**Visit note: builders of robot training cells**

These customers equip vocational schools and buy from our catalogue. They need a small six-axis jointed arm that moves like a factory robot, bolts to the cell's table and comes with a suction tool, so that students can pick and place on the first day. Plan for 4,000 a year.

**Work**
- Payload 3 kg, tool included, centred up to 70 mm in front of the flange and 40 mm off its axis.
- Reach 580 mm from shoulder axis to wrist centre. Repeatability 0.05 mm.
- Travel and speed: waist ±165°, shoulder ±110°, elbow −110° to +70°, all at 250°/s; roll ±160° and bend ±120° at 320°/s; flange ±400° at 420°/s.
- The suction tool lifts smooth, flat parts of 0.2 kg. The cell supplies vacuum, 0.6 bar below atmosphere, through one of the air lines.
- Beyond the elbow, students need four air lines (4 mm tube, 5 bar) and ten signals (49 V, 0.5 A).
- No axis may sink with the power off. Every joint that carries wires needs hard ends to its travel.

**Fit**
- Table slots for M8 nuts, 180 mm apart.
- Standing area 300 mm wide and 350 mm deep, sockets included. Leads leave at the rear.
- Tool face to ISO 9409-1-31.5-4-M5.
- Two people lift it: 32 kg at most with its mounting.
- The drives are in the cell's cabinet: 200 V, 250 W on average.
- Dry classroom, IP30.

**Money and means**
It should cost us no more than €4,000 to make, without the cabinet. We have turning, milling, grinding, sheet metal, welding, painting and assembly in house, and regular suppliers of castings of all kinds, forgings, extrusions, plastic and rubber mouldings, printed parts, electronics, harnesses and drive components.

---

## What 3 kg asks of six joints

The payload's centre can lie √(142² + 40²) = 148 mm from the wrist centre, so 728 mm from the shoulder axis. I estimate the links, with their drives, at 5.4 kg (upper arm), 3.3 (elbow), 2.5 (forearm) and 1.4 (wrist). Stretched level, the shoulder holds

9.81 × (5.4 × 0.14 + 3.3 × 0.32 + 2.5 × 0.49 + 1.4 × 0.60 + 3 × 0.728) = 59 N m.

The other axes follow in the same way. I count 70% efficiency in the reducers.

| Axis | Needed at rest, N m | Reducer rated / peak, N m | Motor through reducer, N m | Motor, rpm |
|---|---|---|---|---|
| 1 waist | 0, but 59 of tilt | 87 / 204 | 1.27 × 100 × 0.7 = 89 | 4,170 |
| 2 shoulder | 59 | 87 / 204 | 89 | 4,170 |
| 3 elbow | 25 | 31 / 70 | 0.48 × 100 × 0.7 = 34 | 4,170 |
| 4 roll | 4.6 | 5.4 / 16 | 0.32 × 80 × 0.7 = 18 | 4,270 |
| 5 bend | 4.6 | 5.4 / 16 | 0.16 × 80 × 0.7 = 9 | 4,270 |
| 6 flange | 1.2 | 3.7 / 12 | 0.16 × 50 × 0.7 = 5.6 | 3,500 |

To reach the reducers' peaks, the motors briefly give up to 2.3 times their rated torque. Axes 1 and 2 share one motor and reducer type, and axes 4 to 6 share one reducer size, which helps the price.

## Fitting the drives inside a slim arm

The reach is 270 mm of upper arm plus √(302² + 70²) = 310 mm to the wrist. The 70 mm rise puts the roll motor lengthwise above the elbow axis and leaves that axis free for the harness.

| Choice | Taken | What loses, and why |
|---|---|---|
| Reduction | strain-wave units with crossed roller bearings | Planetary gears with 3 arcmin of play move the flange 652 × 0.00087 = 0.57 mm; 0.05 is allowed |
| Waist motor | upright inside the base, under its reducer | Behind the column, its 60 mm frame pushes the connector box back: 312 + 60 = 372 mm, over the 350 |
| Elbow motor | in the arm's bridge, 142.5 mm below the joint, on a 1:1 belt | In line, its tail is 55 + 8 + 128.5 = 191.5 mm from the middle; the cover there ends at 91 |
| Bend motor | in the forearm, on a belt of 90 mm centres | In line, it ends at 139 mm; the cover ends at 66 |
| Flange motor | in the wrist, in line | Bevel gears from the forearm may have only 0.05 / 40 = 1.25 mrad of play, which is 0.02 mm at a radius of 15 |

The elbow belt pulls 70 / 100 / 0.7 / 0.0191 = 52 N at peak. I expect a 9 mm HTD 3M belt to bear about 100 N.

## An arm that hangs on one cheek

The shoulder reducer drives only the left cheek, seen from the front. The right one carries the harness and the elbow's idle bearing, and is bolted to the bridge, so the joint can be threaded before it closes.

The waist's peak torque bends the left cheek sideways. Just below the bridge, a plain plate 116 × 12 mm would see 204,000 × 6 / 16,700 = 73 MPa. Two ribs, 23 mm high and about 12 wide, raise the second moment tenfold and bring that down to about 30 MPa. At the hub's face I estimate about 70 MPa, still to be worked out against the casting's fatigue strength, and tested.

The forearm is a fork in two castings: the cable side screws on at the middle plane, so that a cutter reaches the inner faces of both. The fork's crotch lies 61.5 mm behind the bend axis, because the flange motor's cap ends at 54 mm and its corners sweep further out.

## Hard ends

| Axis | Stop | Acts at | Force at peak torque |
|---|---|---|---|
| 1 | dog on the swing plate, rubber buffer on a 12 mm post | ±167° | 204 / 0.095 = 2.1 kN |
| 2 | lug on the arm, polyurethane pads | ±111° | 204 / 0.071 = 2.9 kN |
| 3 | dog on the cable cheek, polyurethane buffers | −111°, +71° | 70 / 0.037 = 1.9 kN |
| 4 | 5 mm dowel in a track | ±162° | 16 / 0.0345 = 0.46 kN |
| 5 | 5 mm headed pin in a track | ±122° | 16 / 0.025 = 0.64 kN |

No wires cross axis 6, so its limit is left to the controller. The suction tool's air line does cross it, outside, and winds up as the flange turns.

## Wires and air through five joints

- **Waist:** a 415 mm U rolls round the upright motor.
- **Shoulder:** a 280 mm U rolls between smooth nylon walls.
- **Elbow:** 299 mm of loose, greased wires twist along the axis, through a bell-mouthed liner.
- **Roll:** 590 mm coils round a hollow shaft, then goes through it.
- **Bend:** the flange motor's leads take a 148 mm loop.

Four air tubes and ten signals end on the elbow's deck. An outside coil takes one air line on to the suction cup.

## Pieces and processes

A billet for the elbow housing would be 108 × 201 × 160 mm, 9.4 kg, and mostly swarf. At 4,000 a year the price of steel dies is spread thinly enough to cast it instead. Iron would be 2.7 times as heavy and break the 32 kg limit.

| Pieces | Material | Process, and what it asks |
|---|---|---|
| Base, swing plate, shoulder, upper arm, cable cheek, elbow housing, fork, fork cheek, wrist body | aluminium A356 | gravity die cast, sand cores for closed bays; generally 1.2° draft and 2.5 mm stock on machined faces |
| Arm, fork and elbow covers, wrist cap | ABS | injection moulded, 2 mm walls; arm and fork covers each fit both sides |
| Motor guard, cheek and journal liners, roll duct, lead anchor | PA6 | injection moulded, 0.55° draft on the long walls |
| Roll shaft, wrist trunnion | aluminium 7075-T6 | turned, drilled; the shaft's openings milled |
| Motor, roll and wrist adapters, input cap, bore plugs, cup holder | aluminium 6061-T6 | turned; all but the plugs drilled; wrist adapter also milled |
| Table plate, air manifold | aluminium 6061-T6 | milled |
| Motor slides | aluminium 6061-T6 | laser cut, tapped |
| Pulley shafts | alloy steel 42CrMo4 | turned, keyseated, ground |
| Bend stop pin | alloy steel 42CrMo4 | turned |
| Tool flange | stainless steel 303 | turned, drilled, zero mark milled |
| Brackets, tie bar, bottom cover; connector plate; box lid | steel DC01; S235; aluminium 5052-H32 | laser cut, brackets bent |
| Waist buffer; elbow buffers | NBR; TPU | moulded |
| Encoder board | FR4 | etched, soldered |

Motors with brakes and absolute encoders, reducers, bearings, seals, belts, pulleys, sockets and fittings are bought.

## Building and opening it

The table plate lies on an open stand, so three shoulder screws can come up through its 11 mm holes. The order is base and waist drive, swing plate, shoulder, upper arm, elbow, cable cheek and roll drive. The forearm arrives with its harness already wound on the roll shaft. The wrist goes in next, then its idle bearing, the bend motor, the flange and the covers.

For service, the covers come off with M3 screws, the belts are tensioned by sliding their motors, and the encoder battery lifts out with the box lid. The brakes of elbow and bend hold only through these belts, so before either is slackened, the upper arm is stood upright, the forearm lowered to +70°, where its stop catches it, and the wrist left hanging straight down.

## Check against the brief

| Target | Verdict |
|---|---|
| 3 kg at the given offset | met at rest: every axis holds it below its rated torque; in fast moves to be tested |
| Reach 580 mm | met: 580 |
| 0.05 mm repeatability | to be tested |
| Travel | missed in one corner: with the waist within 60° of zero, the shoulder leans back only 90°, to clear the connector box; otherwise met, but how far roll, bend and flange may turn with the suction tool's air line on is to be tested |
| Speeds | to be tested; they ask at most 4,270 rpm |
| 0.2 kg by suction | met at rest: a 14.4 mm lip gives 163 mm² × 0.06 = 9.8 N against 2 N; fast moves to be tested |
| Air and signals | met: four 4 mm tubes for 5 bar and ten lines for 49 V, 0.5 A; the suction tool uses one air line, and the other three come plugged, for M5 fittings |
| No sinking | to be tested; all six motors have brakes |
| Hard ends on wired joints | fitted on axes 1 to 5; whether they withstand a full-speed run-in must be worked out from the moving parts' energy before release |
| M8 slots 180 mm apart | met: four M8 screws in two rows 180 mm apart |
| Standing area | met: 254 × 312 mm of 300 × 350, with all leads leaving at the rear |
| Tool face | met: 40 mm pilot, 20 mm recess, 5 mm pin, four M5 on a 31.5 mm circle |
| 32 kg | met: 27.4 kg, to be confirmed on the scales |
| 200 V, 250 W average | voltage met, power to be tested |
| IP30 | to be tested with a probe |
| €4,000 | not costed; quotes for drives, castings and harnesses must be added up first; die castings, shared drives and two-sided covers serve it |

A question to the buyer: can the cells do without the shoulder's last 20° over the connector box? If not, the base must be made taller before release, at a cost in weight; the model still has the lower base.

Weak spots still open:
- The shoulder's pads are small and, like the waist's buffer, must be renewed after a full-speed run-in.
- The harness loops depend on lengths kept to a few millimetres, and need a life test.
- The motors have little room at their tails, so their lengths must be confirmed before dies are cut.
- The shoulder casting may keep a small shrink void at the front of its skirt; the first ones are X-rayed, and if it shows, the die needs a feeder there.

design.py (build123d, millimetres) builds the pieces and their assembly, and ends with product, the parts list, where each made piece names the folder of its shop programs. Its other words: bodies: what moves as one, the first standing still; joins: how the copies of a body hold; joints: a tree, each at 0 in the pose drawn; couples: gears, screws, belts and cables; cables: drawn only; order: each copy with the way it comes from, and how far; show: about six seconds of the product at work; stands: false if it is held, hung or bolted down; mounted: what a wall, door or bench holds; part_of: the larger machine; yearly: how many are made in a year; spec: the ratings, loads, sizes and flows of such a product; drives: what moves each axis; tools: tool points with their payload; unit: two parts of one bought reducer or screw; harnesses: wires and cables with their ends, holds and runs, cut to length; tolerances: datums, sizes and fits that matter, by piece. Part 1 of 4:

FILE: design.py
"""Six-axis training cell arm, 3 kg and 580 mm, on its table plate, with a suction tool.

The arm stands at its zero pose and points to -y. Each link is modelled about the joint that carries it.
"""

from dataclasses import dataclass, replace
from functools import cache
from math import acos, atan2, cos, degrees, hypot, pi, radians, sin, tan

from build123d import *


# ---------------------------------------------------------------- kinds of size

WAYS = {"+X": Vector(1, 0, 0), "-X": Vector(-1, 0, 0), "+Y": Vector(0, 1, 0), "-Y": Vector(0, -1, 0), "+Z": Vector(0, 0, 1), "-Z": Vector(0, 0, -1)}
PITCH = {3: 0.5, 4: 0.7, 5: 0.8, 6: 1, 8: 1.25, 10: 1.5}
CLEAR = {3: 3.4, 4: 4.5, 5: 5.5, 6: 6.6, 8: 9}
SINK_M3 = 6.9  # countersink for ISO 10642 M3


def on(way, level, a=0, b=0):
    """The plane that faces `way` at `level`, with its origin at the two other coordinates."""
    origin = {"X": (level, a, b), "Y": (a, level, b), "Z": (a, b, level)}[way[1]]
    return Plane(origin, x_dir=(0, 1, 0) if way[1] == "X" else (1, 0, 0), z_dir=WAYS[way])


def polar(r, angle, centre=(0, 0)):
    return centre[0] + r * cos(radians(angle)), centre[1] + r * sin(radians(angle))


def circle_of(d, count, start=0, centre=(0, 0)):
    return [polar(d / 2, start + 360 * k / count, centre) for k in range(count)]


def corners(a, b, centre=(0, 0)):
    return [(centre[0] + i * a / 2, centre[1] + j * b / 2) for i, j in ((-1, -1), (1, -1), (1, 1), (-1, 1))]


def stepped(steps, edge, inside=False):
    """The (radius, z) corners of turned steps, with every outer corner chamfered."""
    sign, points = -1 if inside else 1, []
    for k, (d, low, high) in enumerate(steps):
        proud = [d > 0 and (not 0 <= j < len(steps) or sign * (d - steps[j][0]) > 0) for j in (k - 1, k + 1)]
        points += [(d / 2 - sign * edge, low), (d / 2, low + edge)] if proud[0] else [(d / 2, low)]
        points += [(d / 2, high - edge), (d / 2 - sign * edge, high)] if proud[1] else [(d / 2, high)]
    return points


@dataclass
class Holes:
    """A pattern of like holes in the face that looks `way` at `level`."""
    way: str
    level: float
    at: list
    d: float
    depth: float
    kind: str = "drill"  # drill, tap, ream or spot (flat bottom)
    blind: bool = False
    counterbore: tuple = None
    countersink: float = 0
    tilt: float = 0  # of the whole pattern about x

    @property
    def drill_d(self):
        return round({"tap": self.d - PITCH.get(self.d, 0), "ream": self.d - 0.2}.get(self.kind, self.d), 2)

    @property
    def drill_depth(self):
        return self.depth + self.blind * {"tap": 2.5 * PITCH.get(self.d, 0), "ream": 1}.get(self.kind, 0)

    def places(self, lift=0):
        return [Rot(self.tilt, 0, 0) * on(self.way, self.level, *p).offset(lift).location for p in self.at]


@dataclass
class Locators:
    """The seats of two dowels: a reamed hole, and a short slot that points at it and takes up the scatter of their distance."""
    way: str
    level: float
    at: list
    size: float
    seat: float

    @property
    def long(self):
        return self.size + 2

    @property
    def hole(self):
        return Holes(self.way, self.level, self.at[:1], self.size, self.seat, "ream", True)

    @property
    def floor(self):
        hole, slot = (on(self.way, self.level, *p).offset(-self.seat).origin for p in self.at)
        return Plane(slot, x_dir=hole - slot, z_dir=WAYS[self.way])


@dataclass
class Bore:
    """A machined round recess; `fit` has it fine-bored to IT7, `lead` is the chamfer at its mouth."""
    way: str
    level: float
    d: float
    depth: float
    at: tuple = (0, 0)
    fit: bool = False
    lead: float = 0


@dataclass
class Track:
    """A slot along an arc about `at`, with round ends."""
    way: str
    level: float
    r: float
    width: float
    depth: float
    start: float
    end: float
    at: tuple = (0, 0)


@dataclass
class Notch:
    """A zero mark in a joint's face, from radius `r` out through the rim. At zero a gauge blade slips into it and into its mate across the joint."""
    way: str
    level: float
    angle: float
    r: float
    rim: float
    depth: float = 3
    at: tuple = (0, 0)
    width: float = 2

    @property
    def ends(self):
        return [polar(r, self.angle, self.at) for r in (self.rim + 2 * self.width, self.r + self.width / 2)]


@dataclass
class Key:
    """A parallel key to DIN 6885 A, with the depths of its seat in the shaft and of its way in the hub."""
    size: float
    long: float
    seat: float
    way: float

    @property
    def name(self):
        return f"Key {self.size}x{self.size}x{self.long}"

    def floor(self, shaft_d, tip):
        """The plane of its seat on a shaft along z that ends at `tip`."""
        return Plane((shaft_d / 2 - self.seat, 0, tip - KEY_END - self.long / 2), x_dir=(0, 0, 1), z_dir=(1, 0, 0))


@dataclass
class Belt:
    """An HTD 3M stage of 1:1 with keyed pulleys."""
    length: float
    teeth: int
    wide: float
    key: Key
    recess: tuple = None  # in the driven pulley: diameter, depth

    @property
    def centres(self):
        return (self.length - self.teeth * BELT_PITCH) / 2

    @property
    def pulley_d(self):
        return round(self.teeth * BELT_PITCH / pi - 0.76, 1)

    @property
    def pulley_w(self):
        return self.wide + 3


@dataclass
class Turned:
    """Steps (diameter, from z, to z) outside and inside; outer corners are chamfered by `edge`."""
    outside: list
    inside: list = ()
    edge: float = 0.5


@dataclass
class Reducer:
    """A strain-wave unit with its crossed roller bearing: output face on z = 0, input toward -z."""
    flange_d: float
    body_d: float
    out_d: float
    pilot_d: float
    cam_d: float
    step: float
    front: float
    back: float
    length: float
    out_t: float
    hub: tuple  # wave generator's hub: diameter, from, to, and the floor of its bore, on which the shaft's end bears
    bolts: tuple  # thread, circle, count, first angle
    out_bolts: tuple
    cord: float  # O-ring round the input pilot
    pin: tuple  # dowel in the output: diameter, length, depth of its hole, place
    centre: float = 0  # H7 bore through the output

    @property
    def bolt_at(self):
        return circle_of(*self.bolts[1:])

    @property
    def out_at(self):
        return circle_of(*self.out_bolts[1:])

    def pin_hole(self, way, level, depth, blind=False):
        """The hole by which the output's dowel clocks a link."""
        return Holes(way, level, [self.pin[3]], self.pin[0], depth, "ream", blind)


@dataclass
class Motor:
    """An AC servo motor with brake and encoder: flange face on z = 0, shaft toward +z."""
    model: str
    frame: float
    stator: float
    brake: float
    encoder: float
    pilot: tuple
    shaft: tuple
    flange_t: float
    bolts: tuple
    outlet: str
    key: Key
    power_rearward: bool = False

    @property
    def length(self):
        return self.stator + self.brake + self.encoder

    @property
    def bolt_at(self):
        return circle_of(*self.bolts[1:])


# ---------------------------------------------------------------- sizes

# Skeleton
SHOULDER_H, ARM_L, ELBOW_RISE, FOREARM_L, FLANGE_L = 290, 270, 70, 302, 72
RANGE = {1: [-165, 165], 2: [-110, 110], 3: [-110, 70], 4: [-160, 160], 5: [-120, 120], 6: [-400, 400]}
STOCK, DRAFT, LEAD = 2.5, 1.2, 0.5  # machining stock, die draft, lead-in chamfer
COVER_T, COVER_DRAFT, WELL_D, POST_D = 2, 1.5, 6, 8.8  # wall, mould draft, screw well and its post
GUIDE_DRAFT, SHUT_OFF, GATE_POCKET = 0.55, 3.2, (14, 0.6)  # draft of the cable guides, and of edges where a mould shuts on itself; width and depth of a gate's pocket
ROOT = 1.5  # depth of the recess that centres a link on a small reducer's output
N7, G7, G6 = -0.02, 0.02, -0.02  # a bearing's tight seat, sliding seat and sliding journal, near the middle of their limits
TIGHT = {12: 12.012, 25: 25.014, 45: 45.018}  # pressed journals and pins, within m5
LIGHT, LIGHT_LIMITS = {6: 6.003, 8: 8.004}, [-0.002, 0.003]  # ground journals of the small, fast bearings, and the limits that keep them within k5
LIGHT_BORE = -0.005  # the bores of those bearings, near the middle of their ISO 492 limits
END_FLOAT = 0.2  # of a pulley shaft between the shoulders of its two bearings

SIZE_25 = Reducer(107, 86, 58, 67, 60, 3, 31, 41, 46, 16, (26, 24, 37, 28), (5, 96, 10, 90), (8, 42, 8, 22.5), 1.5, (5, 12, 6, (24, 0)))
SIZE_17 = Reducer(79, 63, 38, 48, 41, 2, 25, 33, 37, 13, (20, 17.5, 29, 20), (4, 71, 6, 30), (5, 27, 6, 0), 1, (5, 12, 6, (0, 13.5)), 13)
SIZE_14 = Reducer(70, 54, 36, 52, 36, 2, 8, 16, 18, 7, (18, 8, 12.5, 10), (3, 62, 12, 0), (3, 28, 12, 15), 1, (3, 6, 3.7, (10, 0)), 13)
OUTPUT_EDGE, SEALING_CAP_T = 0.2, 4
KEY_5, KEY_3_LONG, KEY_3, KEY_END = Key(5, 14, 3, 2.3), Key(3, 10, 1.8, 1.4), Key(3, 6, 1.8, 1.4), 1  # 3 mm is the servo makers' key for an 8 mm shaft
END_SCREW = {14: (5, 12), 8: (3, 8)}  # by shaft diameter: it draws the wave generator onto the shaft's end, against the gear's thrust
FRAME_40 = dict(frame=40, encoder=16, pilot=(30, 2.5), flange_t=5, bolts=(4, 46, 2, 45))
MOTOR_400 = Motor("Panasonic MINAS A6 MHMF042L1", 60, 60, 29.3, 24.5, (50, 3), (14, 30), 7, (5, 70, 4, 45), "front", KEY_5, power_rearward=True)  # its power socket faces the shoulder's window
MOTOR_150 = Motor("Yaskawa Sigma-7 SGM7J-C2A", stator=64.5, brake=48, shaft=(8, 18), outlet="tail", key=KEY_3_LONG, **FRAME_40)
MOTOR_100 = Motor("Panasonic MINAS A6 MHMF012L1", stator=51.5, brake=33.9, shaft=(8, 14), outlet="front", key=KEY_3, **FRAME_40)
MOTOR_50 = Motor("Panasonic MINAS A6 MHMF5AZL1", stator=37.5, brake=MOTOR_100.brake, shaft=(8, 18), outlet="tail", key=KEY_3, **FRAME_40)
MOTOR_50_LEADS = replace(MOTOR_50, shaft=(8, 14), outlet="leads")
POWER_PLUG, ENCODER_PLUG, SOCKET_BLOCK = (10.3, 7.3, 6), (14.2, 4.9, 4.5), (16, 10, 14)  # Micro-Fit 2x3 and JST PH 6
BOOT_D, BOOT_AT, BOOT_TILT, LEAD_BEND = 5.2, (2, 32), 25, 18  # the leads of motor 6 leave rearward by a low boot: its mouth over the flat and behind the flange; the radius that they then take
B686, B688, B6805, B6809 = (6, 13, 3.5), (8, 16, 5), (25, 37, 7), (45, 58, 7)  # bore, outside, width
SEAL_14, SEAL_8 = (14, 22, 3), (8, 12, 3)
BELT_PITCH, BELT_T, PULLEY_RIM = 3, 1.3, 2  # HTD 3M; only the motor's pulley has rims, so the belt slides onto the other one
ELBOW_BELT, WRIST_BELT = Belt(405, 40, 9, KEY_3_LONG), Belt(270, 30, 6, KEY_3, (21, 2.5))
STOP_DOWEL, WRIST_OVERRUN = (5, 14), 2  # stop pins of axes 4 and 5, and the degrees past the range at which they act
FACE_RING = (38, 1)  # O-ring of drives 4 and 6, which lies inside the motor's screw holes
SADDLE = (16, 12, 6)  # cable tie mount: along the bundle, across, high
SADDLE_FLOOR = 2
EARTH_SCREW, EARTH_WASHERS = (4, 10), ((8, 0.8), (7.6, 0.9))

# Table plate
PLATE = (254, 220, 15)
PLATE_R, TABLE_Z = 5, 9  # the table's top; the screws reach down into its slots
FOOT_BOLTS, FOOT_PINS = corners(150, 150), [(-80, -45), (80, -45)]
PLATE_TAPS = Holes("+Z", PLATE[2], FOOT_BOLTS, 10, PLATE[2], "tap")
PLATE_PINS = Holes("+Z", PLATE[2], FOOT_PINS, 6, 8, "ream", True)
PLATE_SLOT_BOLTS = Holes("+Z", PLATE[2], corners(208, 180), CLEAR[8], PLATE[2], counterbore=(15, 8))
SKIRT_BOLT_R = 99
UNDER_BOLTS, REAR_BOLTS = ([polar(SKIRT_BOLT_R, a) for a in angles] for angles in ((195, 270, 345), (70, 90, 110)))  # of the skirt: from below beside the foot, and from above over the box
PLATE_ACCESS = Holes("+Z", PLATE[2], UNDER_BOLTS, 11, PLATE[2])  # a long bit brings the skirt's screws straight up through these

# Base
FOOT, FOOT_T, FOOT_R = 180, 16, 12
BASE_R, BASE_H, BASE_BORE_R, FLOOR_T = 89.6, 166, 81, 10
WAIST_Z = 180  # output face of reducer 1
ADAPTER_D, ADAPTER_T, ADAPTER_SPIGOT = SIZE_25.flange_d, 10, (87, 7)
STOP_R, BENCH_BOLTS = SIZE_25.bolts[1] / 2, SIZE_25.bolt_at[2::5]  # two screws hold a reducer on its adapter
ADAPTER_BOLTS = [p for p in SIZE_25.bolt_at if p not in BENCH_BOLTS]  # the other eight go through both into the casting
SEAT = SIZE_25.back + ADAPTER_T  # from a large reducer's output face to the seat of its adapter
COLUMN_R, COLUMN_WALL, COLUMN_WINDOW, FLOOR_HOLE_R = 55, 7, (34, 66), 37  # the tail of motor 1 hangs in the floor's hole
BOX_W, BOX_H, BOX_BACK, BOX_ROOM, BOX_EDGE = 120, 134, 170, (104, 117), 5  # connector box
LID, LID_Y, LID_HOLE, SHEET_T = (104, 58), 137, (86, 48), 2
BASE_SPOTS = Holes("+Z", FOOT_T, FOOT_BOLTS, 22, 2, "spot")
BASE_BOLTS = Holes("-Z", 0, FOOT_BOLTS, 12, FOOT_T)
BASE_PINS = Locators("-Z", 0, FOOT_PINS, 6, 9)
BASE_RECESS = Bore("-Z", 0, 98, 4)
BASE_FLOOR_TAPS = Holes("-Z", BASE_RECESS.depth, circle_of(84, 4, 45), 3, FLOOR_T - BASE_RECESS.depth, "tap")
BASE_SEAT = Bore("+Z", WAIST_Z - SEAT + STOCK, 2 * COLUMN_R + 4, STOCK)
BASE_PILOT = Bore("+Z", WAIST_Z - SEAT, ADAPTER_SPIGOT[0], 21, fit=True, lead=LEAD)
BASE_SEAT_TAPS = Holes("+Z", WAIST_Z - SEAT, ADAPTER_BOLTS, 5, 12, "tap", True)
BASE_LID_TAPS = Holes("+Z", BOX_H + 1, corners(95, 40, (0, LID_Y)), 3, 7, "tap", True)
PANEL, PANEL_T, PANEL_Z = (112, 128), 4, 68  # connector plate
PANEL_SCREWS = corners(100, 116)
BASE_PANEL_TAPS = Holes("+Y", BOX_BACK, [(x, z + PANEL_Z) for x, z in PANEL_SCREWS], 4, 10, "tap", True)
LOOP_R, LOOP_ANGLE, LOOP_TOE = 69, 45, 5  # the harness loop round drive 1, where both its ends are tied, and how far the upper tie points inward
BOARD, BOARD_AT, BOARD_HOLES, SPACER_H = (64, 46, 1.6), (8.5, LID_Y), corners(56, 38), 6
CELL, CELL_AT, CLIP_ARM = (14.5, 50), (14, LID_Y + 9), 12  # it hangs under the lid and comes out with it
CLIP_AT, EARTH_AT = (CELL_AT[0], CELL_AT[1] - CLIP_ARM), [(-33, 150), (-31, 119)]
BASE_INNER_TAPS = Holes("-Z", 0, [polar(LOOP_R, LOOP_ANGLE)] + [(x + BOARD_AT[0], y + BOARD_AT[1]) for x, y in BOARD_HOLES], 3, FLOOR_T, "tap")
BASE_EARTH_TAPS = Holes("-Z", 0, EARTH_AT, 4, FLOOR_T, "tap")
POWER_AT, POWER_CUT, POWER_SCREWS = (0, 32), (66, 35), corners(83, 32)  # size 10B bulkhead housing
SIGNAL_AT, USER_AT, ROUND_CUT, ROUND_SCREWS = (26, -34), (-26, -34), 20, 19.8  # M23 flange receptacles, with a finger's room round their plugs
UNION_AT, UNION_D, UNION_L = [(19 * (k - 1.5), -5) for k in range(4)], 10, 12
PANEL_TAPS = [Holes("+Z", PANEL_T, [(x + POWER_AT[0], y + POWER_AT[1]) for x, y in POWER_SCREWS], 4, PANEL_T, "tap"),
              Holes("+Z", PANEL_T, [p for at in (SIGNAL_AT, USER_AT) for p in corners(ROUND_SCREWS, ROUND_SCREWS, at)], 3, PANEL_T, "tap")]

# Stop of axis 1: the dog under the swing plate's rim meets a buffer on a post behind the base, two degrees past the range
DOG_ANGLE, DOG_R, DOG_W, DOG_D, DOG_TRACK = 260, 95, 8, 204, 18
DOG_HALF = degrees((DOG_W + DOG_TRACK) / 2 / DOG_R)
POST_ANGLE, WAIST_POST, WAIST_BUFFER, POST_LUG = DOG_ANGLE - 180, (12, 32), (16, 7), (24, 38, 8)
WAIST_BUFFER_HALF = 180 - RANGE[1][1] - 2 - DOG_HALF + degrees((DOG_TRACK - WAIST_BUFFER[0]) / 2 / DOG_R)
BASE_POST = Holes("+Z", BASE_H, [polar(DOG_R, POST_ANGLE)], WAIST_POST[0], WAIST_POST[1] - WAIST_BUFFER[1], "ream", True)
BASE_ZERO = Notch("+Z", BASE_H, 280, 83.5, BASE_R)

# Swing plate and shoulder
SWING_Z, SWING_H, SWING_WEB, SKIRT_R = BASE_H + 1, 17, 14, 107  # the web carries the whole arm's tilting moment to reducer 1
SWING_LIP, SWING_RECESS = 7, 11
SWING_TOP = SWING_RECESS + SWING_WEB
SWING = Turned([(DOG_D, 0, SWING_LIP), (2 * SKIRT_R - 2, SWING_LIP, SWING_H), (164, SWING_H, SWING_TOP)],
               [(2 * BASE_BORE_R, 0, SWING_RECESS), (SIZE_25.out_d, SWING_RECESS, WAIST_Z - SWING_Z), (18, WAIST_Z - SWING_Z, SWING_TOP)], 0.8)
SWING_STOCK, SWING_LEAN, SWING_PARTING = 1.5, 0.5, (SWING_LIP + SWING_H) / 2  # of its casting
SKIRT_Z = SWING_Z + SWING_H - SHOULDER_H  # underside of the shoulder, from axis 2
SKIRT_PINS = circle_of(186, 2, 22.5)
SWING_BOLTS = Holes("-Z", SWING_LIP, UNDER_BOLTS, CLEAR[5], SWING_H - SWING_LIP, counterbore=(9.5, 5))
SWING_RIM_TAPS = Holes("+Z", SWING_H, REAR_BOLTS, 5, SWING_H - SWING_LIP, "tap")
SWING_HUB = Holes("+Z", SWING_TOP, SIZE_25.out_at, CLEAR[8], SWING_WEB)
SWING_PINS = Holes("+Z", SWING_H, SKIRT_PINS, 5, 6, "ream", True)
SWING_RUN = Track("-Z", 0, DOG_R, DOG_TRACK, SWING_LIP, DOG_ANGLE + DOG_HALF, DOG_ANGLE + 360 - DOG_HALF)  # leaves the lip, and the dog in one piece with it
SWING_CLOCK = SIZE_25.pin_hole("+Z", SWING_TOP, SWING_WEB)
SWING_ZERO = Notch("-Z", 0, BASE_ZERO.angle, BASE_ZERO.r, DOG_R - DOG_TRACK / 2)
SWING_TAP = Holes("-Z", SWING_RECESS, [polar(LOOP_R, LOOP_ANGLE)], 3, 7, "tap", True)
SWING_EARTH_TAPS = Holes("+Z", SWING_TOP, circle_of(72, 2, 180), 4, 8.5, "tap", True)  # their screws stand under the shoulder's open neck
SWING_SLOT, SLOT_EDGE = Track("+Z", SWING_TOP, 58, 30, SWING_WEB, 80, 120), 1.5  # the harness passes here
HEAD_R, HEAD_HALF, CAST_WALL = 64.5, 54, 6
SKIRT_RIM, SKIRT_TOP, NECK_BLEND = 12, (45, 22), 10
# Neck: height over the skirt's underside, half width, half depth, corner radius
NECK = [(10, 58, 104, 48), (21, 50, 88, 33), (32, 44, 72, 23), (43, 42, 63, 18), (104, 42, 63, 18)]
SKIRT_TAB = (10, 8, 12)  # radial, high, half length
SKIRT_FREE, SKIRT_RELIEF = 115, (59, 12, 7)  # the skirt falls away under the cheeks, which are free to this angle: from x, and the run and rise of its inner bank
SHOULDER_X = -84  # output face of reducer 2
SHOULDER_MOUTH = Bore("-X", -HEAD_HALF, ADAPTER_D + 1, HEAD_HALF + SHOULDER_X + SEAT, lead=LEAD)
SHOULDER_PILOT = Bore("-X", SHOULDER_X + SEAT, ADAPTER_SPIGOT[0], 18, fit=True, lead=LEAD)
SHOULDER_SEAT_TAPS = Holes("-X", SHOULDER_X + SEAT, [(y, -z) for y, z in ADAPTER_BOLTS], 5, 12, "tap", True)
SHOULDER_WINDOW = Bore("+X", HEAD_HALF, 114, 14, lead=LEAD)
BRACKET_T, BRACKET_W, BRACKET_FOOT, BRACKET_L, BRACKET_HOLES = 2, 10, 23, 26, (11, 18)
BRACKET_NOTCH, BRACKET_TIE = (6, 1.5), 18  # the waist that the tie lies in
SLEEVE_L, SLEEVE_T = 21, 0.6  # shrunk onto the steel where the harness is tied, against chafing
LEDGE_ANGLE, LEDGE_R, LEDGE_W = 60, 40, 24  # it carries the motor guard
SHOULDER_GUARD_TAPS = Holes("+X", HEAD_HALF - SHOULDER_WINDOW.depth, [polar(LEDGE_R + 7, LEDGE_ANGLE + a) for a in (-8, 8)], 3, 8, "tap")
SHOULDER_TAPS = Holes("-Z", SKIRT_Z, UNDER_BOLTS, 5, 8, "tap", True)
SHOULDER_BOLTS = Holes("+Z", SKIRT_Z + 20, REAR_BOLTS, CLEAR[5], 20, counterbore=(10, 13))
SHOULDER_PINS = Locators("-Z", SKIRT_Z, SKIRT_PINS, 5, 7)
SHOULDER_ZERO = Notch("-X", -HEAD_HALF, 0, 58, HEAD_R)

# The harness crosses axis 2 as a U that rolls round motor 2, between the guard's drum and the walls of guard and cheek liner
LINER_T, LINER_FLANGE, LINER_PLAY, TIE_SLOT = 1.6, 2, 0.2, (2.4, 5)
DRUM_R, DRUM_GAP, HAND_GAP, GUARD_EAR = 36.7, (-54, 33), (29, 16), 3  # the motor's sockets stand in the gap between these angles; beside the tie it widens, up to this x and y
TROUGH_R, TROUGH_X = SHOULDER_WINDOW.d / 2 - 2 * LINER_PLAY - LINER_T, (-11, 96)
LEG_X, LEG_TIES, LEG_END = (3, 88), (74, 128), 192  # the shoulder's leg and the arm's: where they lie, the angles of their ties, and the angle at which the bend begins
DRUM_END, LINER_RIM, LINER_TIE = LEG_X[1] + 1, TROUGH_R + 5, (LEG_X[1] - 6, LEG_TIES[1], TROUGH_R)
TROUGH_ENTRY = [(-20, 4), (60, -1), (60, HEAD_R), (-20, HEAD_R)]  # seen from above: the harness comes into the trough here

# Stop of axis 2: a lug of the upper arm meets a small polyurethane pad on either end of a rib, tucked under the head beside the neck.
# A pad bears the drive's peak torque, 2.9 kN; after a crash at speed, which lug and rib take, it is renewed.
LUG_W, LUG_Z, LUG_X = 14, HEAD_R + 2, -44
STOP_PAD, STOP_PAD_AT, STOP_PAD_FLOOR = (10, 11, 8), (-48, 71), 3  # across, radial, thick; its x and its radius; under the screw's head
STOP_ANGLE, STOP_SEAT = RANGE[2][1] + 1, LUG_W / 2 + STOP_PAD[2]
STOP_RIB = (-HEAD_HALF, -40, -54, 8)  # from x, to x, underside, radius of its ends
SHOULDER_PAD_TAPS = [Holes(way, -side * STOP_SEAT, [STOP_PAD_AT], 3, 6, "tap", True, tilt=side * STOP_ANGLE) for way, side in (("+Y", 1), ("-Y", -1))]

# Upper arm
ARM_ENDS = [(0, 0, 64), (0, ARM_L, 47)]
PAD_X, CHEEK_IN, CHEEK_OUT, CHEEK_EDGE = 55, 56, 68, 4
PADS = [(0, 0, 59), (0, ARM_L, 42)]
BRIDGE, BRIDGE_R, BRIDGE_END, BRIDGE_ROOM = (76, 64), 10, 42, (46, 50)
BRIDGE_Z = ARM_L - ELBOW_BELT.centres
HUB_X, HUB_R = SHOULDER_X - 8, (57.5, 47)
# Two ribs under the belt cover carry the waist's torque from the hub to the bridge and beyond
RIB_PLAN = [(24, 20), (39.5, 20), (39.5, 58, 30), (50, 92, 30), (44, 222, 3), (37.5, 222, 3), (37.5, 97, 30), (24, 72, 20)]  # y, z, corner radius
RIB_SIDE = [(0, 23), (100, 23), (160, 19), (225, STOCK)]  # z, height over the cover face
RIB_ROOT, RIB_BLEND, RIB_STOCK = 3, 9, 2.2
CHEEK_POCKET, WEB_X = [(0, 30, 40), (0, ARM_L, 30)], 62
ARM_COVER_X, ARM_COVER_CROWN, ARM_COVER_EDGE = (105, 91), 420, 9  # outer face at axes 2 and 3
ARM_COVER_SCREWS, COVER_SEAT = [(-48, 50), (48, 50), (-38, 246), (38, 246)], 10
SLIDE, SLIDE_SCREWS, SLIDE_TRAVEL = (68, 50, 5), corners(58, 28), 5  # motor slide plate
SLIDE_BORE, SLIDE_TAPS = MOTOR_50.pilot[0] + 0.3, Holes("+Z", SLIDE[2], MOTOR_50.bolt_at, 4, SLIDE[2], "tap")
ARM_CUP = Bore("+X", -PAD_X, ADAPTER_D + 1, 5, lead=LEAD)
ARM_WELL = Bore("+X", -PAD_X - ARM_CUP.depth, SIZE_25.body_d + 4, -SHOULDER_X - 2 - PAD_X - ARM_CUP.depth)
ARM_PILOT = Bore("+X", SHOULDER_X + 2, SIZE_25.out_d, 2, fit=True, lead=LEAD)
ARM_HUB_BOLTS = Holes("-X", HUB_X, SIZE_25.out_at, CLEAR[8], SHOULDER_X - HUB_X)
ARM_CLOCK = SIZE_25.pin_hole("-X", HUB_X, ARM_HUB_BOLTS.depth)
ARM_ZERO = Notch("+X", -PAD_X, SHOULDER_ZERO.angle, SHOULDER_ZERO.r - 1, ARM_ENDS[0][2], 5)
ARM_ELBOW_PILOT = Bore("+X", -PAD_X, SIZE_17.pilot_d, 4.5, (0, ARM_L), True, 0.3)
ARM_BEARING = Bore("+X", -PAD_X - ARM_ELBOW_PILOT.depth, B688[1], B688[2], (0, ARM_L), True, 0.3)
ARM_SEAL = Bore("-X", -CHEEK_OUT, SEAL_8[1], CHEEK_OUT + ARM_BEARING.level - B688[2], (0, ARM_L), True, 0.3)
ARM_ELBOW_TAPS = Holes("+X", -PAD_X, [(y, z + ARM_L) for y, z in SIZE_17.bolt_at], 4, CHEEK_OUT - PAD_X, "tap")
ARM_SLIDE_TAPS = Holes("-X", -CHEEK_OUT, [(y, z + BRIDGE_Z) for y, z in SLIDE_SCREWS], 4, 10, "tap", True)
ARM_COVER_TAPS = Holes("-X", -CHEEK_OUT, ARM_COVER_SCREWS, 3, 7, "tap", True)
BRIDGE_BOLTS, BRIDGE_PINS = corners(59, 32, (0, BRIDGE_Z)), circle_of(59, 2, 0, (0, BRIDGE_Z))
ARM_BRIDGE_TAPS = Holes("+X", BRIDGE_END, BRIDGE_BOLTS, 6, 14, "tap", True)
ARM_BRIDGE_PINS = Holes("+X", BRIDGE_END, BRIDGE_PINS, 5, 6, "ream", True)
CHEEK_BOLTS = Holes("+X", WEB_X, BRIDGE_BOLTS, CLEAR[6], WEB_X - BRIDGE_END, counterbore=(10.5, 6.5))
CHEEK_PINS = Locators("-X", BRIDGE_END, BRIDGE_PINS, 5, 7)
CHEEK_COVER_TAPS = Holes("+X", CHEEK_OUT, ARM_COVER_SCREWS, 3, 7, "tap", True)
CHEEK_SADDLE_TAP = Holes("+X", CHEEK_OUT, [(0, 92)], 3, 7, "tap", True)
CHEEK_EARTH_TAPS = Holes("+X", CHEEK_OUT, [(-27, 80), (27, 80)], 4, 8.5, "tap", True)
CHEEK_ZERO = Notch("-X", PAD_X, 65, 40, ARM_ENDS[1][2], 5, (0, ARM_L))
JOURNAL_X, JOURNAL_BORE = HEAD_HALF - B6809[2], 37
CHEEK_PASSAGE = Bore("+X", WEB_X, JOURNAL_BORE, WEB_X - JOURNAL_X, (0, ARM_L), lead=2)
CHEEK_WINDOW = Bore("+X", CHEEK_OUT, SHOULDER_WINDOW.d, CHEEK_OUT - PAD_X, lead=LEAD)
CHEEK_LINER_TAPS = Holes("+X", CHEEK_OUT, [(-51, 37), (51, 37)], 3, 7, "tap", True)
BELL_R, BELL_LIP, BELL_FLANGE, BELL_END = 4, 1.2, 57, JOURNAL_X - 3 - WEB_X  # the journal's liner: the radii of its mouths, its flange, and its end in the elbow
CHEEK_BELL_TAPS = Holes("+X", WEB_X, [polar(25, a, (0, ARM_L)) for a in (20, 160)], 3, WEB_X - PAD_X, "tap")

# Stop of axis 3: a dog in one piece with the cable cheek runs in a track of the elbow, with a polyurethane buffer in each end.
ELBOW_STOP_R, ELBOW_DOG_W, ELBOW_DOG_X, ELBOW_DOG_HALF = 37, 9, 39, 17
ELBOW_BUFFER, ELBOW_BUFFER_ARC, ELBOW_BUFFER_GRIP = (8.4, 15), 19, 0.5  # wide and thick; degrees between the centres of its ends; oversize of its head
ELBOW_DOG_ANGLE, ELBOW_DOG_END = 270 + sum(RANGE[3]) / 2, 10  # its ends are hollow, to this radius
ELBOW_DOG_REACH = ELBOW_DOG_HALF + degrees(ELBOW_DOG_END / ELBOW_STOP_R)
CHEEK_RUN = Track("-X", ELBOW_DOG_X, ELBOW_STOP_R, 2 * ELBOW_DOG_END, PAD_X - ELBOW_DOG_X, ELBOW_DOG_ANGLE + ELBOW_DOG_REACH, ELBOW_DOG_ANGLE + 360 - ELBOW_DOG_REACH, (0, ARM_L))  # leaves the dog
CHEEK_DOG_BORE = Bore("-X", ELBOW_DOG_X, 2 * ELBOW_STOP_R - ELBOW_DOG_W, JOURNAL_X - ELBOW_DOG_X, (0, ARM_L))
ELBOW_RUN = (RANGE[3][1] - RANGE[3][0]) / 2 + 1 + ELBOW_DOG_HALF + degrees(ELBOW_BUFFER[0] / 2 / ELBOW_STOP_R) + ELBOW_BUFFER_ARC  # the buffers touch a degree past the range

# Elbow housing. Rows: y, half width, underside, top, corner radius
NOSE_Y, ELBOW_BACK, DECK_Z, BARREL_R, ELBOW_WALL = -149, 52, 113, 46.5, 5
ELBOW = [(-156, 44, 27, 119, 16), (-113, 45, 26, 127, 16), (-70, 46, 21, 133, 16), (-27, 47, 11, 137, 16), (16, 47, 10, 138, 16), (59, 46, 20, 136, 16)]
HOOD_FRONT, HOOD_EDGE, HOOD_GATE, LOW_SEAT = -112, 13, (64, 10), 4  # the user lines and air tubes pass the gate
TAIL_COVER, TAIL_EDGE = (46, 18, 136, 16, 26), 13  # half width, underside, top, corner radius, and depth over the tail of motor 4
ELBOW_X, ROLL_Y = SIZE_17.back - PAD_X, -52  # output faces of reducers 3 and 4
ELBOW_WEB_X, BULKHEAD_Y = ELBOW_X + 8, ROLL_Y + SIZE_14.front
DECK_HOLES = [(60, 36, -74), (78, 58, -9), (40, 56, 34)]  # openings under the hood: across, along, at y
AXIS_4 = (0, ELBOW_RISE)
ELBOW_CUP = Bore("-X", -HEAD_HALF, 83, 13, lead=LEAD)
ELBOW_WELL = Bore("-X", ELBOW_CUP.depth - HEAD_HALF, 67, ELBOW_X - ROOT + HEAD_HALF - ELBOW_CUP.depth)
ELBOW_PILOT = Bore("-X", ELBOW_X - ROOT, SIZE_17.out_d, ROOT, fit=True, lead=0.3)
ELBOW_HUB_BOLTS = Holes("-X", ELBOW_X, SIZE_17.out_at, CLEAR[5], ELBOW_WEB_X + 2 - ELBOW_X)
ELBOW_HUB_SPOT = Bore("+X", ELBOW_WEB_X + 2, 40, 2)
ELBOW_CLOCK = SIZE_17.pin_hole("-X", ELBOW_X, ELBOW_HUB_BOLTS.depth)
ELBOW_ZERO = Notch("+X", HEAD_HALF, CHEEK_ZERO.angle, CHEEK_ZERO.r, BARREL_R)
ELBOW_BEARING = Bore("+X", HEAD_HALF, B6809[1] + N7, B6809[2], fit=True, lead=LEAD)
ELBOW_TRACK = Track("+X", HEAD_HALF, ELBOW_STOP_R, ELBOW_DOG_W + 1.5, HEAD_HALF - ELBOW_DOG_X + 1, 270 - ELBOW_RUN, 270 + ELBOW_RUN)
TRACK_RING_X, TRACK_RING_GAP = ELBOW_DOG_X - 1 - ELBOW_WALL, 32  # the ring behind the track is open at the top for the harness
ELBOW_BAY = Bore("+Y", ELBOW_BACK, SIZE_14.flange_d + 2, ELBOW_BACK - BULKHEAD_Y, AXIS_4)
ELBOW_NOSE = Bore("-Y", NOSE_Y, B6809[1] + G7, 12, AXIS_4, True, LEAD)  # bored through, so that the roll shaft goes in with its harness wound on
ROLL_STOP_R, ROLL_RUN = 34.5, RANGE[4][1] + WRIST_OVERRUN - 1  # the pin's play adds a degree
ROLL_TRACK = Track("-Y", NOSE_Y, ROLL_STOP_R, STOP_DOWEL[0] + 1, 5.5, 270 - ROLL_RUN, 270 + ROLL_RUN, AXIS_4)  # its ends are the stops of axis 4
NOSE_ZERO = Notch("-Y", NOSE_Y, 270, 41, ELBOW[0][1], at=AXIS_4)
ELBOW_ROLL_PILOT = Bore("+Y", BULKHEAD_Y, SIZE_14.body_d, SIZE_14.front, AXIS_4, True, LEAD)
SMALL_BOLTS = SIZE_14.bolt_at[1::2]
ROLL_BOLTS = [polar(SIZE_14.bolts[1] / 2, a) for a in (0, 30, 150, 180, 240, 300)]  # clear of the sockets of motor 4
ELBOW_ROLL_TAPS = Holes("+Y", BULKHEAD_Y, [(x, z + ELBOW_RISE) for x, z in ROLL_BOLTS], 3, SIZE_14.front, "tap")
ROLL_BENCH_BOLTS = SIZE_14.bolt_at[3::6]  # two screws hold reducer 4 on its adapter; their heads drop into the bulkhead and clock the drive
ELBOW_ROLL_CLOCKS = Holes("+Y", BULKHEAD_Y, [(x, z + ELBOW_RISE) for x, z in ROLL_BENCH_BOLTS], 5.8, 3.5, blind=True)
ELBOW_HOOD_TAPS = Holes("+Z", DECK_Z, [(-35, -88), (35, -88), (-35, 45), (35, 45)], 3, 7, "tap", True)
ELBOW_TAIL_TAPS = Holes("+Y", ELBOW_BACK, [(-40.5, 98), (40.5, 98), (-37.5, 26.5), (37.5, 26.5)], 3, 7, "tap", True)
ELBOW_BRACKET, TIE_BAR, TIE_BAR_Y = (31, 16), (80, 8), -72
ELBOW_BRACKET_TAPS = Holes("+Z", DECK_Z, [(ELBOW_BRACKET[0], ELBOW_BRACKET[1] + s) for s in BRACKET_HOLES], 3, 5.5, "tap", True)
ELBOW_BAR_TAPS = Holes("+Z", DECK_Z, circle_of(72, 2, 0, (0, TIE_BAR_Y)), 3, 5.5, "tap", True)
ELBOW_EARTH_TAPS = Holes("+Z", DECK_Z, [(-31, 30), (-31, -49)], 4, 8.5, "tap", True)
MANIFOLD, MANIFOLD_AT, PORT_PITCH = (52, 14, 10), (12, HOOD_FRONT - 7.5), 9.5
MANIFOLD_PORTS = Holes("-Y", -MANIFOLD[1] / 2, [(PORT_PITCH * (k - 1.5), MANIFOLD[2] / 2) for k in range(4)], 5, MANIFOLD[1], "tap")
MANIFOLD_BOLTS = Holes("+Z", MANIFOLD[2], circle_of(43, 2), CLEAR[3], MANIFOLD[2], counterbore=(6, 3.5))
OUTLET, OUTLET_AT, OUTLET_SCREWS = (21, 22, 12), (-26, HOOD_FRONT - 11.5), [(-7, -5), (7, -5)]  # user signal socket
ELBOW_DECK_TAPS = Holes("+Z", DECK_Z, [(x + MANIFOLD_AT[0], MANIFOLD_AT[1]) for x, _ in MANIFOLD_BOLTS.at] + [(x + OUTLET_AT[0], y + OUTLET_AT[1]) for x, y in OUTLET_SCREWS], 3, 7.5, "tap", True)

# Forearm, from the wrist centre
FORK_BACK, FORK_HALF, FORK_GAP, FORK_CROTCH, FORK_CROTCH_R, FORK_R = FOREARM_L + NOSE_Y - 1, 44, 30.5, 61.5, 11, 38  # the crotch lies just behind the sweep of the wrist cap
FORK_RELIEF = 36.5  # half the gap behind the hubs, where the flange's reducer swings in
CROTCH_FLAT, CROTCH_RAKE = 20, 20  # above and below this height the crotch falls back by this angle, clear of that reducer
FORK_SIDE = [(0, 0, FORK_R), (106, 0, 43)]  # the outline under the covers: y, z and radius of its nose and of its heel
FORK_CROWN = [(0, 0, FORK_R + 0.5), (134, 0, 47.5)]  # and on the middle plane, where the heel runs out into the round neck
FORK_SPLIT, FORK_SEAM = 128, 0.6  # the cable side is a casting of its own, which parts on the middle plane back to the neck; the width of the seam
FORK_LAND = [(134, 46), (FORK_CROTCH + 9, 41.5), (FORK_CROTCH + 1.5, CROTCH_FLAT), (FORK_CROTCH + 1.5, -CROTCH_FLAT), (FORK_CROTCH + 9, -41.5), (134, -46)]  # it bears inside this outline, so that the seam hides the mismatch of the cast skins
FORK_DOME = (4, 22, 34)  # of a cover: upright rim, height, and how far the dome reaches in from the rim
FORK_COVER_SCREWS, FORK_COVER_SEAT = [(44, -29), (44, 29), (139, -10), (139, 10)], 6
MOTOR_5_Y = WRIST_BELT.centres
FORK_ROOM, FORK_ROOM_R = (FORK_CROTCH + 4.5, 134, 74), (18, 28)  # from y, to y, high; its front and rear corners
FORK_BOLTS, FORK_BOSS_R, FORK_PINS = corners(38, 60, (95, 0)), 7, [(121, -39), (121, 39)]  # they join the two castings
FORK_WINDOW = 48  # motor 5 passes the belt side here
BEND_X = -28  # output face of reducer 5
TUBE_L, TUBE_FLANGE = ROLL_Y - NOSE_Y + 1, (78, 8)  # roll shaft
TUBE = Turned([(40, -ROOT, TUBE_L - 9), (TIGHT[B6809[0]], TUBE_L - 9, TUBE_L - 1), (B6809[0] + 4, TUBE_L - 1, TUBE_L), (TUBE_FLANGE[0] - 0.04, TUBE_L, TUBE_L + TUBE_FLANGE[1])],
              [(SIZE_14.out_d, -ROOT, 0), (0, 0, 5), (34, 5, TUBE_L + TUBE_FLANGE[1])], 0.4)
HUB_BOLTS = SIZE_14.out_at[::2]
TUBE_HUB_BOLTS = Holes("-Z", 0, [SIZE_14.out_at[k] for k in (3, 5, 6, 8, 9, 11)], CLEAR[3], TUBE.inside[1][2])  # none lies on the harness's side
DUCT_R, DUCT_H, DUCT_ANGLE, SHAFT_TIE = 7.5, 14, 45, 135  # the harness's channel in its bore: inner radius, depth, and the way that it opens; the angle of the tie
DUCT_AT = polar(DUCT_R, DUCT_ANGLE)
TUBE_DUCT_TAP = Holes("-Z", 0, [DUCT_AT], 3, TUBE_HUB_BOLTS.depth, "tap")
TUBE_CLOCK = SIZE_14.pin_hole("-Z", 0, TUBE_HUB_BOLTS.depth)
TUBE_STOP = Holes("-Z", TUBE_L, [polar(ROLL_STOP_R, 270)], STOP_DOWEL[0], TUBE_FLANGE[1], "ream")
TUBE_BOLTS = Holes("-Z", TUBE_L, circle_of(66, 6), CLEAR[4], TUBE_FLANGE[1], counterbore=(8, 4.2))
TUBE_WINDOW, TUBE_SLIT = (58, 88, 6), (49, 53, 6)  # the harness enters here, and is tied to the bar between: from z, to z, down to y
FORK_PILOT = Bore("+Y", FORK_BACK, *TUBE_FLANGE, fit=True, lead=LEAD)
FORK_TAPS = [Holes("+Y", FORK_BACK - TUBE_FLANGE[1], [p for p in TUBE_BOLTS.at if (abs(p[1]) > 1) == blind], 4, 10, "tap", blind) for blind in (False, True)]
FORK_JOINT_TAPS, FORK_JOINT_PINS = Holes("+X", 0, FORK_BOLTS, 4, 9, "tap", True), Holes("+X", 0, FORK_PINS, 5, 6, "ream", True)
FORK_CHEEK_BOLTS, FORK_CHEEK_PINS = Holes("+X", FORK_HALF, FORK_BOLTS, CLEAR[4], FORK_HALF, counterbore=(8, FORK_HALF - 8)), Locators("-X", 0, FORK_PINS, 5, 7)
FORK_ACCESS = Bore("-Y", FORK_CROTCH, 34, FORK_ROOM[0] - FORK_CROTCH + 2)  # the driver's way to reducer 4

FORK_CUP = Bore("-X", -FORK_HALF, SIZE_14.flange_d + 0.6, FORK_HALF + BEND_X - SIZE_14.front, lead=0.3)
FORK_BEND_PILOT = Bore("-X", BEND_X - SIZE_14.front, SIZE_14.body_d, SIZE_14.front - BEND_X - FORK_GAP, fit=True, lead=0.3)
FORK_IDLE = Bore("-X", FORK_GAP, 38, FORK_HALF - FORK_GAP, fit=True)
FORK_BEND_TAPS = Holes("-X", FORK_BEND_PILOT.level, SMALL_BOLTS, 3, FORK_BEND_PILOT.depth, "tap")
FORK_WALL = 7  # behind the slide of motor 5, whose front screws go on into the bosses
FORK_SLIDE_TAPS = [Holes("-X", -FORK_HALF, [(y + MOTOR_5_Y, z) for z, y in SLIDE_SCREWS if (y < 0) == blind], 4, 8 if blind else FORK_WALL, "tap", blind) for blind in (False, True)]
FORK_LEFT_TAPS = [Holes("-X", -FORK_HALF, FORK_COVER_SCREWS[2:], 3, 7, "tap", True), Holes("-X", -FORK_HALF, FORK_COVER_SCREWS[:2], 3, 10, "tap")]
TRUNNION_BOLTS, FORK_SADDLE = circle_of(48, 4, 45), (48, 13)
FORK_RIGHT_TAPS = [Holes("+X", FORK_HALF, TRUNNION_BOLTS, 3, 7, "tap", True), Holes("+X", FORK_HALF, FORK_COVER_SCREWS[:2] + [FORK_SADDLE], 3, 10, "tap")]
FORK_NECK_TAPS = Holes("+X", FORK_HALF, FORK_COVER_SCREWS[2:], 3, 7, "tap", True)
FORK_EARTH_TAP = Holes("+X", FORK_HALF, [(48, -16)], 4, 10, "tap")
FORK_BRACKET, FORK_LEDGE = (122, 2), 8  # the harness is tied where it branches to the plugs; the bracket's ledge is this thick
FORK_BRACKET_TAPS = Holes("+X", FORK_HALF, [(FORK_BRACKET[0], FORK_BRACKET[1] - s) for s in BRACKET_HOLES], 3, FORK_LEDGE, "tap")
BEND_STOP_R, BEND_RUN = 25, RANGE[5][1] + WRIST_OVERRUN - 1  # the pin's play adds a degree
BEND_PIN_HEAD = (7, 3)  # it is shut in between its counterbore and the trunnion's flange
BEND_PIN = Turned([(STOP_DOWEL[0] + G6, -STOP_DOWEL[1], 0), (BEND_PIN_HEAD[0], 0, BEND_PIN_HEAD[1])], edge=0.3)
FORK_STOP = Holes("+X", FORK_HALF, [polar(BEND_STOP_R, 180)], STOP_DOWEL[0], FORK_IDLE.depth, "ream", counterbore=(BEND_PIN_HEAD[0] + 0.5, BEND_PIN_HEAD[1] + 0.1))
FORK_ZERO_PIN = Holes("+X", FORK_HALF, [(0, 32)], 3, FORK_IDLE.depth, "ream")  # at zero a gauge pin goes through it into the wrist
FORK_ZERO = Notch("+Y", FORK_BACK, NOSE_ZERO.angle, NOSE_ZERO.r, FORK_HALF)

# Wrist, from its centre
WRIST_R, WRIST_HALF, WRIST_BACK, WRIST_ROOM, WRIST_ROOM_R = 36, 29.5, 24, 43, 6.5
TURN_Y = -61  # output face of reducer 6
SMALL_ADAPTER_T, COLLAR_T = 8, 6
COLLAR_Y = TURN_Y + SIZE_14.back + COLLAR_T
LONG_BOLTS, SHORT_BOLTS = ([p for p in SIZE_14.bolt_at if (abs(p[0]) < 20) == into_body] for into_body in (True, False))
WRIST_CAP, WRIST_CAP_R, WRIST_CAP_EDGE, WRIST_CAP_EAR, WRIST_CAP_SEAT = (47, 47, 30), 7, 3.5, 3.5, 3  # over the tail of motor 6
WRIST_PILOT = Bore("-X", -WRIST_HALF, SIZE_14.out_d, ROOT, fit=True, lead=0.3)
WRIST_BEARING = Bore("+X", WRIST_HALF, B6805[1] + G7, WRIST_HALF - WRIST_ROOM / 2 + 2, fit=True, lead=0.3)
WRIST_GROOVE = Bore("-Y", COLLAR_Y, 12, 24, (WRIST_ROOM / 2 - 2, 0))  # the boot and the leads of motor 6 slide in along it
WRIST_TRACK = Track("+X", WRIST_HALF, BEND_STOP_R, STOP_DOWEL[0] + 1, 3, 180 - BEND_RUN, 180 + BEND_RUN)  # its ends are the stops of axis 5
WRIST_ZERO_PIN = Holes("+X", WRIST_HALF, FORK_ZERO_PIN.at, FORK_ZERO_PIN.d, 5, "ream", True)
WRIST_HUB_BOLTS = Holes("-X", BEND_X, HUB_BOLTS, CLEAR[3], -BEND_X - WRIST_ROOM / 2)
WRIST_HUB_SPOTS = Holes("+X", 1 - WRIST_ROOM / 2, HUB_BOLTS, 6, 4, "spot")
WRIST_CLOCK = SIZE_14.pin_hole("-X", BEND_X, 2.5, True)
WRIST_NOSE = Bore("-Y", COLLAR_Y, 56, 2.5, fit=True, lead=0.3)
WRIST_RING_TAPS = Holes("-Y", COLLAR_Y, LONG_BOLTS, 3, 7, "tap", True)
WRIST_CAP_TAPS = Holes("+Y", WRIST_BACK, [(-26, 13), (26, -13)], 3, 6, "tap", True)

# Turned pieces of the drives, in their reducer's coordinates
BIG_MOTOR_Z, SMALL_MOTOR_Z = -SEAT - ADAPTER_SPIGOT[1], -SIZE_14.back - SMALL_ADAPTER_T
ADAPTER = Turned([(ADAPTER_SPIGOT[0] - 0.04, BIG_MOTOR_Z, -SEAT), (ADAPTER_D, -SEAT, -SIZE_25.back)],
                 [(MOTOR_400.pilot[0], BIG_MOTOR_Z, BIG_MOTOR_Z + 3.3), (SEAL_14[1], BIG_MOTOR_Z + 3.3, -SIZE_25.length - 0.3), (SIZE_25.pilot_d, -SIZE_25.length - 0.3, -SIZE_25.back)], 0.4)
ADAPTER_HOLES = [Holes("+Z", -SIZE_25.back, ADAPTER_BOLTS, CLEAR[5], ADAPTER_T), Holes("+Z", -SIZE_25.back, BENCH_BOLTS, 5, ADAPTER_T, "tap"),
                 Holes("-Z", BIG_MOTOR_Z, MOTOR_400.bolt_at, 5, 8.2, "tap", True)]  # blind, as they lie under the O-ring
RING_FLOOR = -SIZE_14.length - 0.8 * FACE_RING[1]
ROLL_ADAPTER = Turned([(SIZE_14.flange_d, SMALL_MOTOR_Z, -SIZE_14.back)],
                      [(MOTOR_100.pilot[0], SMALL_MOTOR_Z, SMALL_MOTOR_Z + 2.7), (SEAL_8[1], SMALL_MOTOR_Z + 2.7, RING_FLOOR),
                       (FACE_RING[0] + 2 * FACE_RING[1], RING_FLOOR, -SIZE_14.length - 0.2), (SIZE_14.pilot_d, -SIZE_14.length - 0.2, -SIZE_14.back)], 0.3)
ROLL_ADAPTER_HOLES = [Holes("-Z", SMALL_MOTOR_Z, ROLL_BOLTS, CLEAR[3], SMALL_ADAPTER_T), Holes("-Z", SMALL_MOTOR_Z, ROLL_BENCH_BOLTS, 3, SMALL_ADAPTER_T, "tap"),
                      Holes("-Z", SMALL_MOTOR_Z, MOTOR_100.bolt_at, 4, SMALL_ADAPTER_T - 2.2, "tap")]
WRIST_ADAPTER = Turned([(WRIST_NOSE.d - 0.04, SMALL_MOTOR_Z, -SIZE_14.back - COLLAR_T), (SIZE_14.flange_d, -SIZE_14.back - COLLAR_T, -SIZE_14.back)], ROLL_ADAPTER.inside, 0.3)
WRIST_ADAPTER_HOLES = [Holes("+Z", -SIZE_14.back, LONG_BOLTS, CLEAR[3], COLLAR_T), Holes("+Z", -SIZE_14.back, SHORT_BOLTS, 3, COLLAR_T, "tap"), Holes("+Z", -SIZE_14.back, MOTOR_50.bolt_at, 4, SMALL_ADAPTER_T, "tap")]
COLLAR_REBATE = 2  # off the adapter's back where it overhangs the wrist body and sweeps round the fork's cast noses
CAP_T, CAP_BEARING_Z = 6, -SIZE_14.length - 0.2 - B688[2]
CAP_END = CAP_BEARING_Z - 0.3 - SEAL_8[2]
INPUT_CAP = Turned([(WRIST_BELT.recess[0] - 1, CAP_END, -SIZE_14.back - CAP_T), (SIZE_14.flange_d, -SIZE_14.back - CAP_T, -SIZE_14.back)],
                   [(SEAL_8[1], CAP_END, CAP_BEARING_Z), (B688[1], CAP_BEARING_Z, CAP_BEARING_Z + B688[2]), (SIZE_14.pilot_d, CAP_BEARING_Z + B688[2], -SIZE_14.back)], 0.3)
INPUT_CAP_HOLES = Holes("-Z", -SIZE_14.back - CAP_T, SMALL_BOLTS, CLEAR[3], CAP_T, counterbore=(6, 3))
ELBOW_PULLEY_Z, WRIST_PULLEY_Z = -52, -24.5  # inner faces of the driven pulleys
CAM_SEAT_D, COLLAR_D = 8, 10
PLUG_T, PLUG_RING, PLUG_GLAND = 3.8, (11, 1), 1.4  # the plug seals an output's centre bore and backs the bearing in it
BORE_PLUG = Turned([(B686[1] - 1.6 * PLUG_RING[1], 0, PLUG_GLAND), (B686[1] - 0.04, PLUG_GLAND, PLUG_T)], [(0, 0, PLUG_T - 0.8), (10, PLUG_T - 0.8, PLUG_T)], 0.2)
FAR_BEARING_Z = -PLUG_T - END_FLOAT - B686[2]


def pulley_shaft(reducer, collar, tip):
    """From the pulley's end: the journal of the 688, its collar, the wave generator's seat, and the journal of the 686."""
    seat, floor = 0.8 - reducer.length, -reducer.hub[3]
    return Turned([(LIGHT[B688[0]], tip, collar), (COLLAR_D, collar, seat), (CAM_SEAT_D, seat, floor), (LIGHT[B686[0]], floor, FAR_BEARING_Z + B686[2])], edge=0.2)


ELBOW_SHAFT = pulley_shaft(SIZE_17, ARM_BEARING.level - ELBOW_X, -CHEEK_OUT - MOTOR_150.shaft[1] - ELBOW_X)
WRIST_SHAFT = pulley_shaft(SIZE_14, CAP_BEARING_Z + B688[2], -FORK_HALF - MOTOR_50.shaft[1] - BEND_X)
IDLE_X = 23
TRUNNION = Turned([(TIGHT[B6805[0]], IDLE_X, IDLE_X + B6805[2]), (B6805[0] + 3.5, IDLE_X + B6805[2], FORK_GAP + 1), (FORK_IDLE.d - 0.04, FORK_GAP + 1, FORK_HALF), (58, FORK_HALF, FORK_HALF + 3)],
                  [(20, IDLE_X, FORK_GAP + 4), (28, FORK_GAP + 4, FORK_HALF + 3)])
ANCHOR_X, ANCHOR_T, ANCHOR_PLAY, ANCHOR_SLOT = MOTOR_50_LEADS.frame / 2, 1.8, 0.4, 6  # the lead anchor lies between motor 6 and the idle bearing's outer ring
ANCHOR_RIBS, ANCHOR_TONGUE = (16, 2.4, 1.8, 12.5), (2.8, 4.5, 21.5)  # ribs astride the motor's flat: long, wide, high, from the axis; the tongue for the tie: thick, wide, long
ANCHOR_NOTCH = (17.5, 3, 0.8)  # the tie lies in it: its height on the tongue, wide, deep
ANCHOR_TIE = TURN_Y - SMALL_MOTOR_Z + BOOT_AT[1] + LEAD_BEND * (1 - sin(radians(BOOT_TILT)))  # behind axis 5, where the leads come upright
TRUNNION_HOLES = Holes("+Z", FORK_HALF + 3, TRUNNION_BOLTS, CLEAR[3], 3, countersink=SINK_M3)

# Tool flange to ISO 9409-1-31.5-4-M5: 40 h8 pilot, 20 H7 recess, 5 H7 pin hole
FLANGE_T, FLANGE_CIRCLE, FLANGE_RECESS = FLANGE_L + TURN_Y, 31.5, (20, 6)
FLANGE = Turned([(40, -ROOT, FLANGE_T)], [(SIZE_14.out_d, -ROOT, 0), (0, 0, FLANGE_T - FLANGE_RECESS[1]), (FLANGE_RECESS[0], FLANGE_T - FLANGE_RECESS[1], FLANGE_T)], 0.3)
FLANGE_TAPS = Holes("+Z", FLANGE_T, circle_of(FLANGE_CIRCLE, 4, 45), 5, FLANGE_T, "tap")
FLANGE_PIN = Holes("+Z", FLANGE_T, [(0, FLANGE_CIRCLE / 2)], 5, 7, "ream", True)
FLANGE_BOLTS = Holes("+Z", FLANGE_T, [SIZE_14.out_at[k] for k in (0, 5, 6, 8, 9, 11)], CLEAR[3], FLANGE_T, counterbore=(6, 4))  # in pairs between the standard's holes
FLANGE_CLOCK = SIZE_14.pin_hole("-Z", 0, 2.5, True)
COLLAR_ZERO = Notch("+Z", -SIZE_14.back, 105, 32, SIZE_14.flange_d / 2, 4)
FLANGE_ZERO = Notch("-Z", -ROOT, COLLAR_ZERO.angle, 19, FLANGE.outside[0][0] / 2)

# Suction tool
HOLDER_D, HOLDER_T = 44, 10  # a rim is left round the counterbores
STEM_D, STEM_L, CONE_L, TIP_D, TOOL_L, SPIGOT_L = 22, 58, 82, 10, 90, 4
CUP_D, CUP_L, PORT_Z, HOSE_D = 16, 18, 46, 4
HOLDER = stepped([(FLANGE_RECESS[0] - 0.03, -SPIGOT_L, 0), (HOLDER_D, 0, HOLDER_T)], LEAD) + [(STEM_D / 2, HOLDER_T), (STEM_D / 2, STEM_L), (TIP_D / 2, CONE_L), (TIP_D / 2, TOOL_L - LEAD), (TIP_D / 2 - LEAD, TOOL_L)]
HOLDER_BOLTS = Holes("+Z", HOLDER_T, FLANGE_TAPS.at, CLEAR[5], HOLDER_T, counterbore=(9, 5.5))
HOLDER_PIN = Holes("-Z", 0, FLANGE_PIN.at, 5, 6, "ream", True)
HOLDER_DUCT = Holes("+Z", TOOL_L, [(0, 0)], 4.2, TOOL_L - PORT_Z + 3, blind=True)
HOLDER_TIP = Holes("+Z", TOOL_L, [(0, 0)], 5, 8, "tap", True)
HOLDER_PORT_SPOT = Holes("+X", STEM_D / 2, [(0, PORT_Z)], 10, 1.5, "spot")
HOLDER_PORT = Holes("+X", STEM_D / 2 - HOLDER_PORT_SPOT.depth, [(0, PORT_Z)], 5, 6, "tap", True)
FITTING_D, FITTING_L, FITTING_STUD, ELBOW_FITTING = 8, 14, 4, (7, 10)


# ---------------------------------------------------------------- sketches and features


def hull(plane, circles, inset=0):
    """The sketch that a string stretched round circles (a, b, radius) encloses; they are listed anticlockwise."""
    rounds = [(Vector(a, b), r - inset) for a, b, r in circles]
    normals = [atan2((q - p).Y, (q - p).X) - acos((r - s) / (q - p).length) for (p, r), (q, s) in zip(rounds, rounds[1:] + rounds[:1])]

    def rim(k, angle):
        centre, r = rounds[k % len(rounds)]
        return centre + Vector(cos(angle), sin(angle)) * r

    with BuildSketch(plane) as sketch:
        with BuildLine():
            for k, leave in enumerate(normals):
                come = normals[k - 1]
                ThreePointArc(rim(k, come), rim(k, come + (leave - come) % (2 * pi) / 2), rim(k, leave))
                Line(rim(k, leave), rim(k + 1, leave))
        make_face()
    return sketch.sketch


def section(plane, half, low, high, r):
    """A rounded section whose low and high sides lean in from a parting line across its middle."""
    lean = half * tan(radians(DRAFT))
    with BuildSketch(plane) as sketch:
        Polygon((0, low), (half, low + lean), (half, high - lean), (0, high), (-half, high - lean), (-half, low + lean), align=None)
        fillet([v for v in sketch.vertices() if abs(v.X) > 1], r)
    return sketch.sketch


def oblong(plane, a, b, r=0):
    with BuildSketch(plane) as sketch:
        RectangleRounded(a, b, r) if r else Rectangle(a, b)
    return sketch.sketch
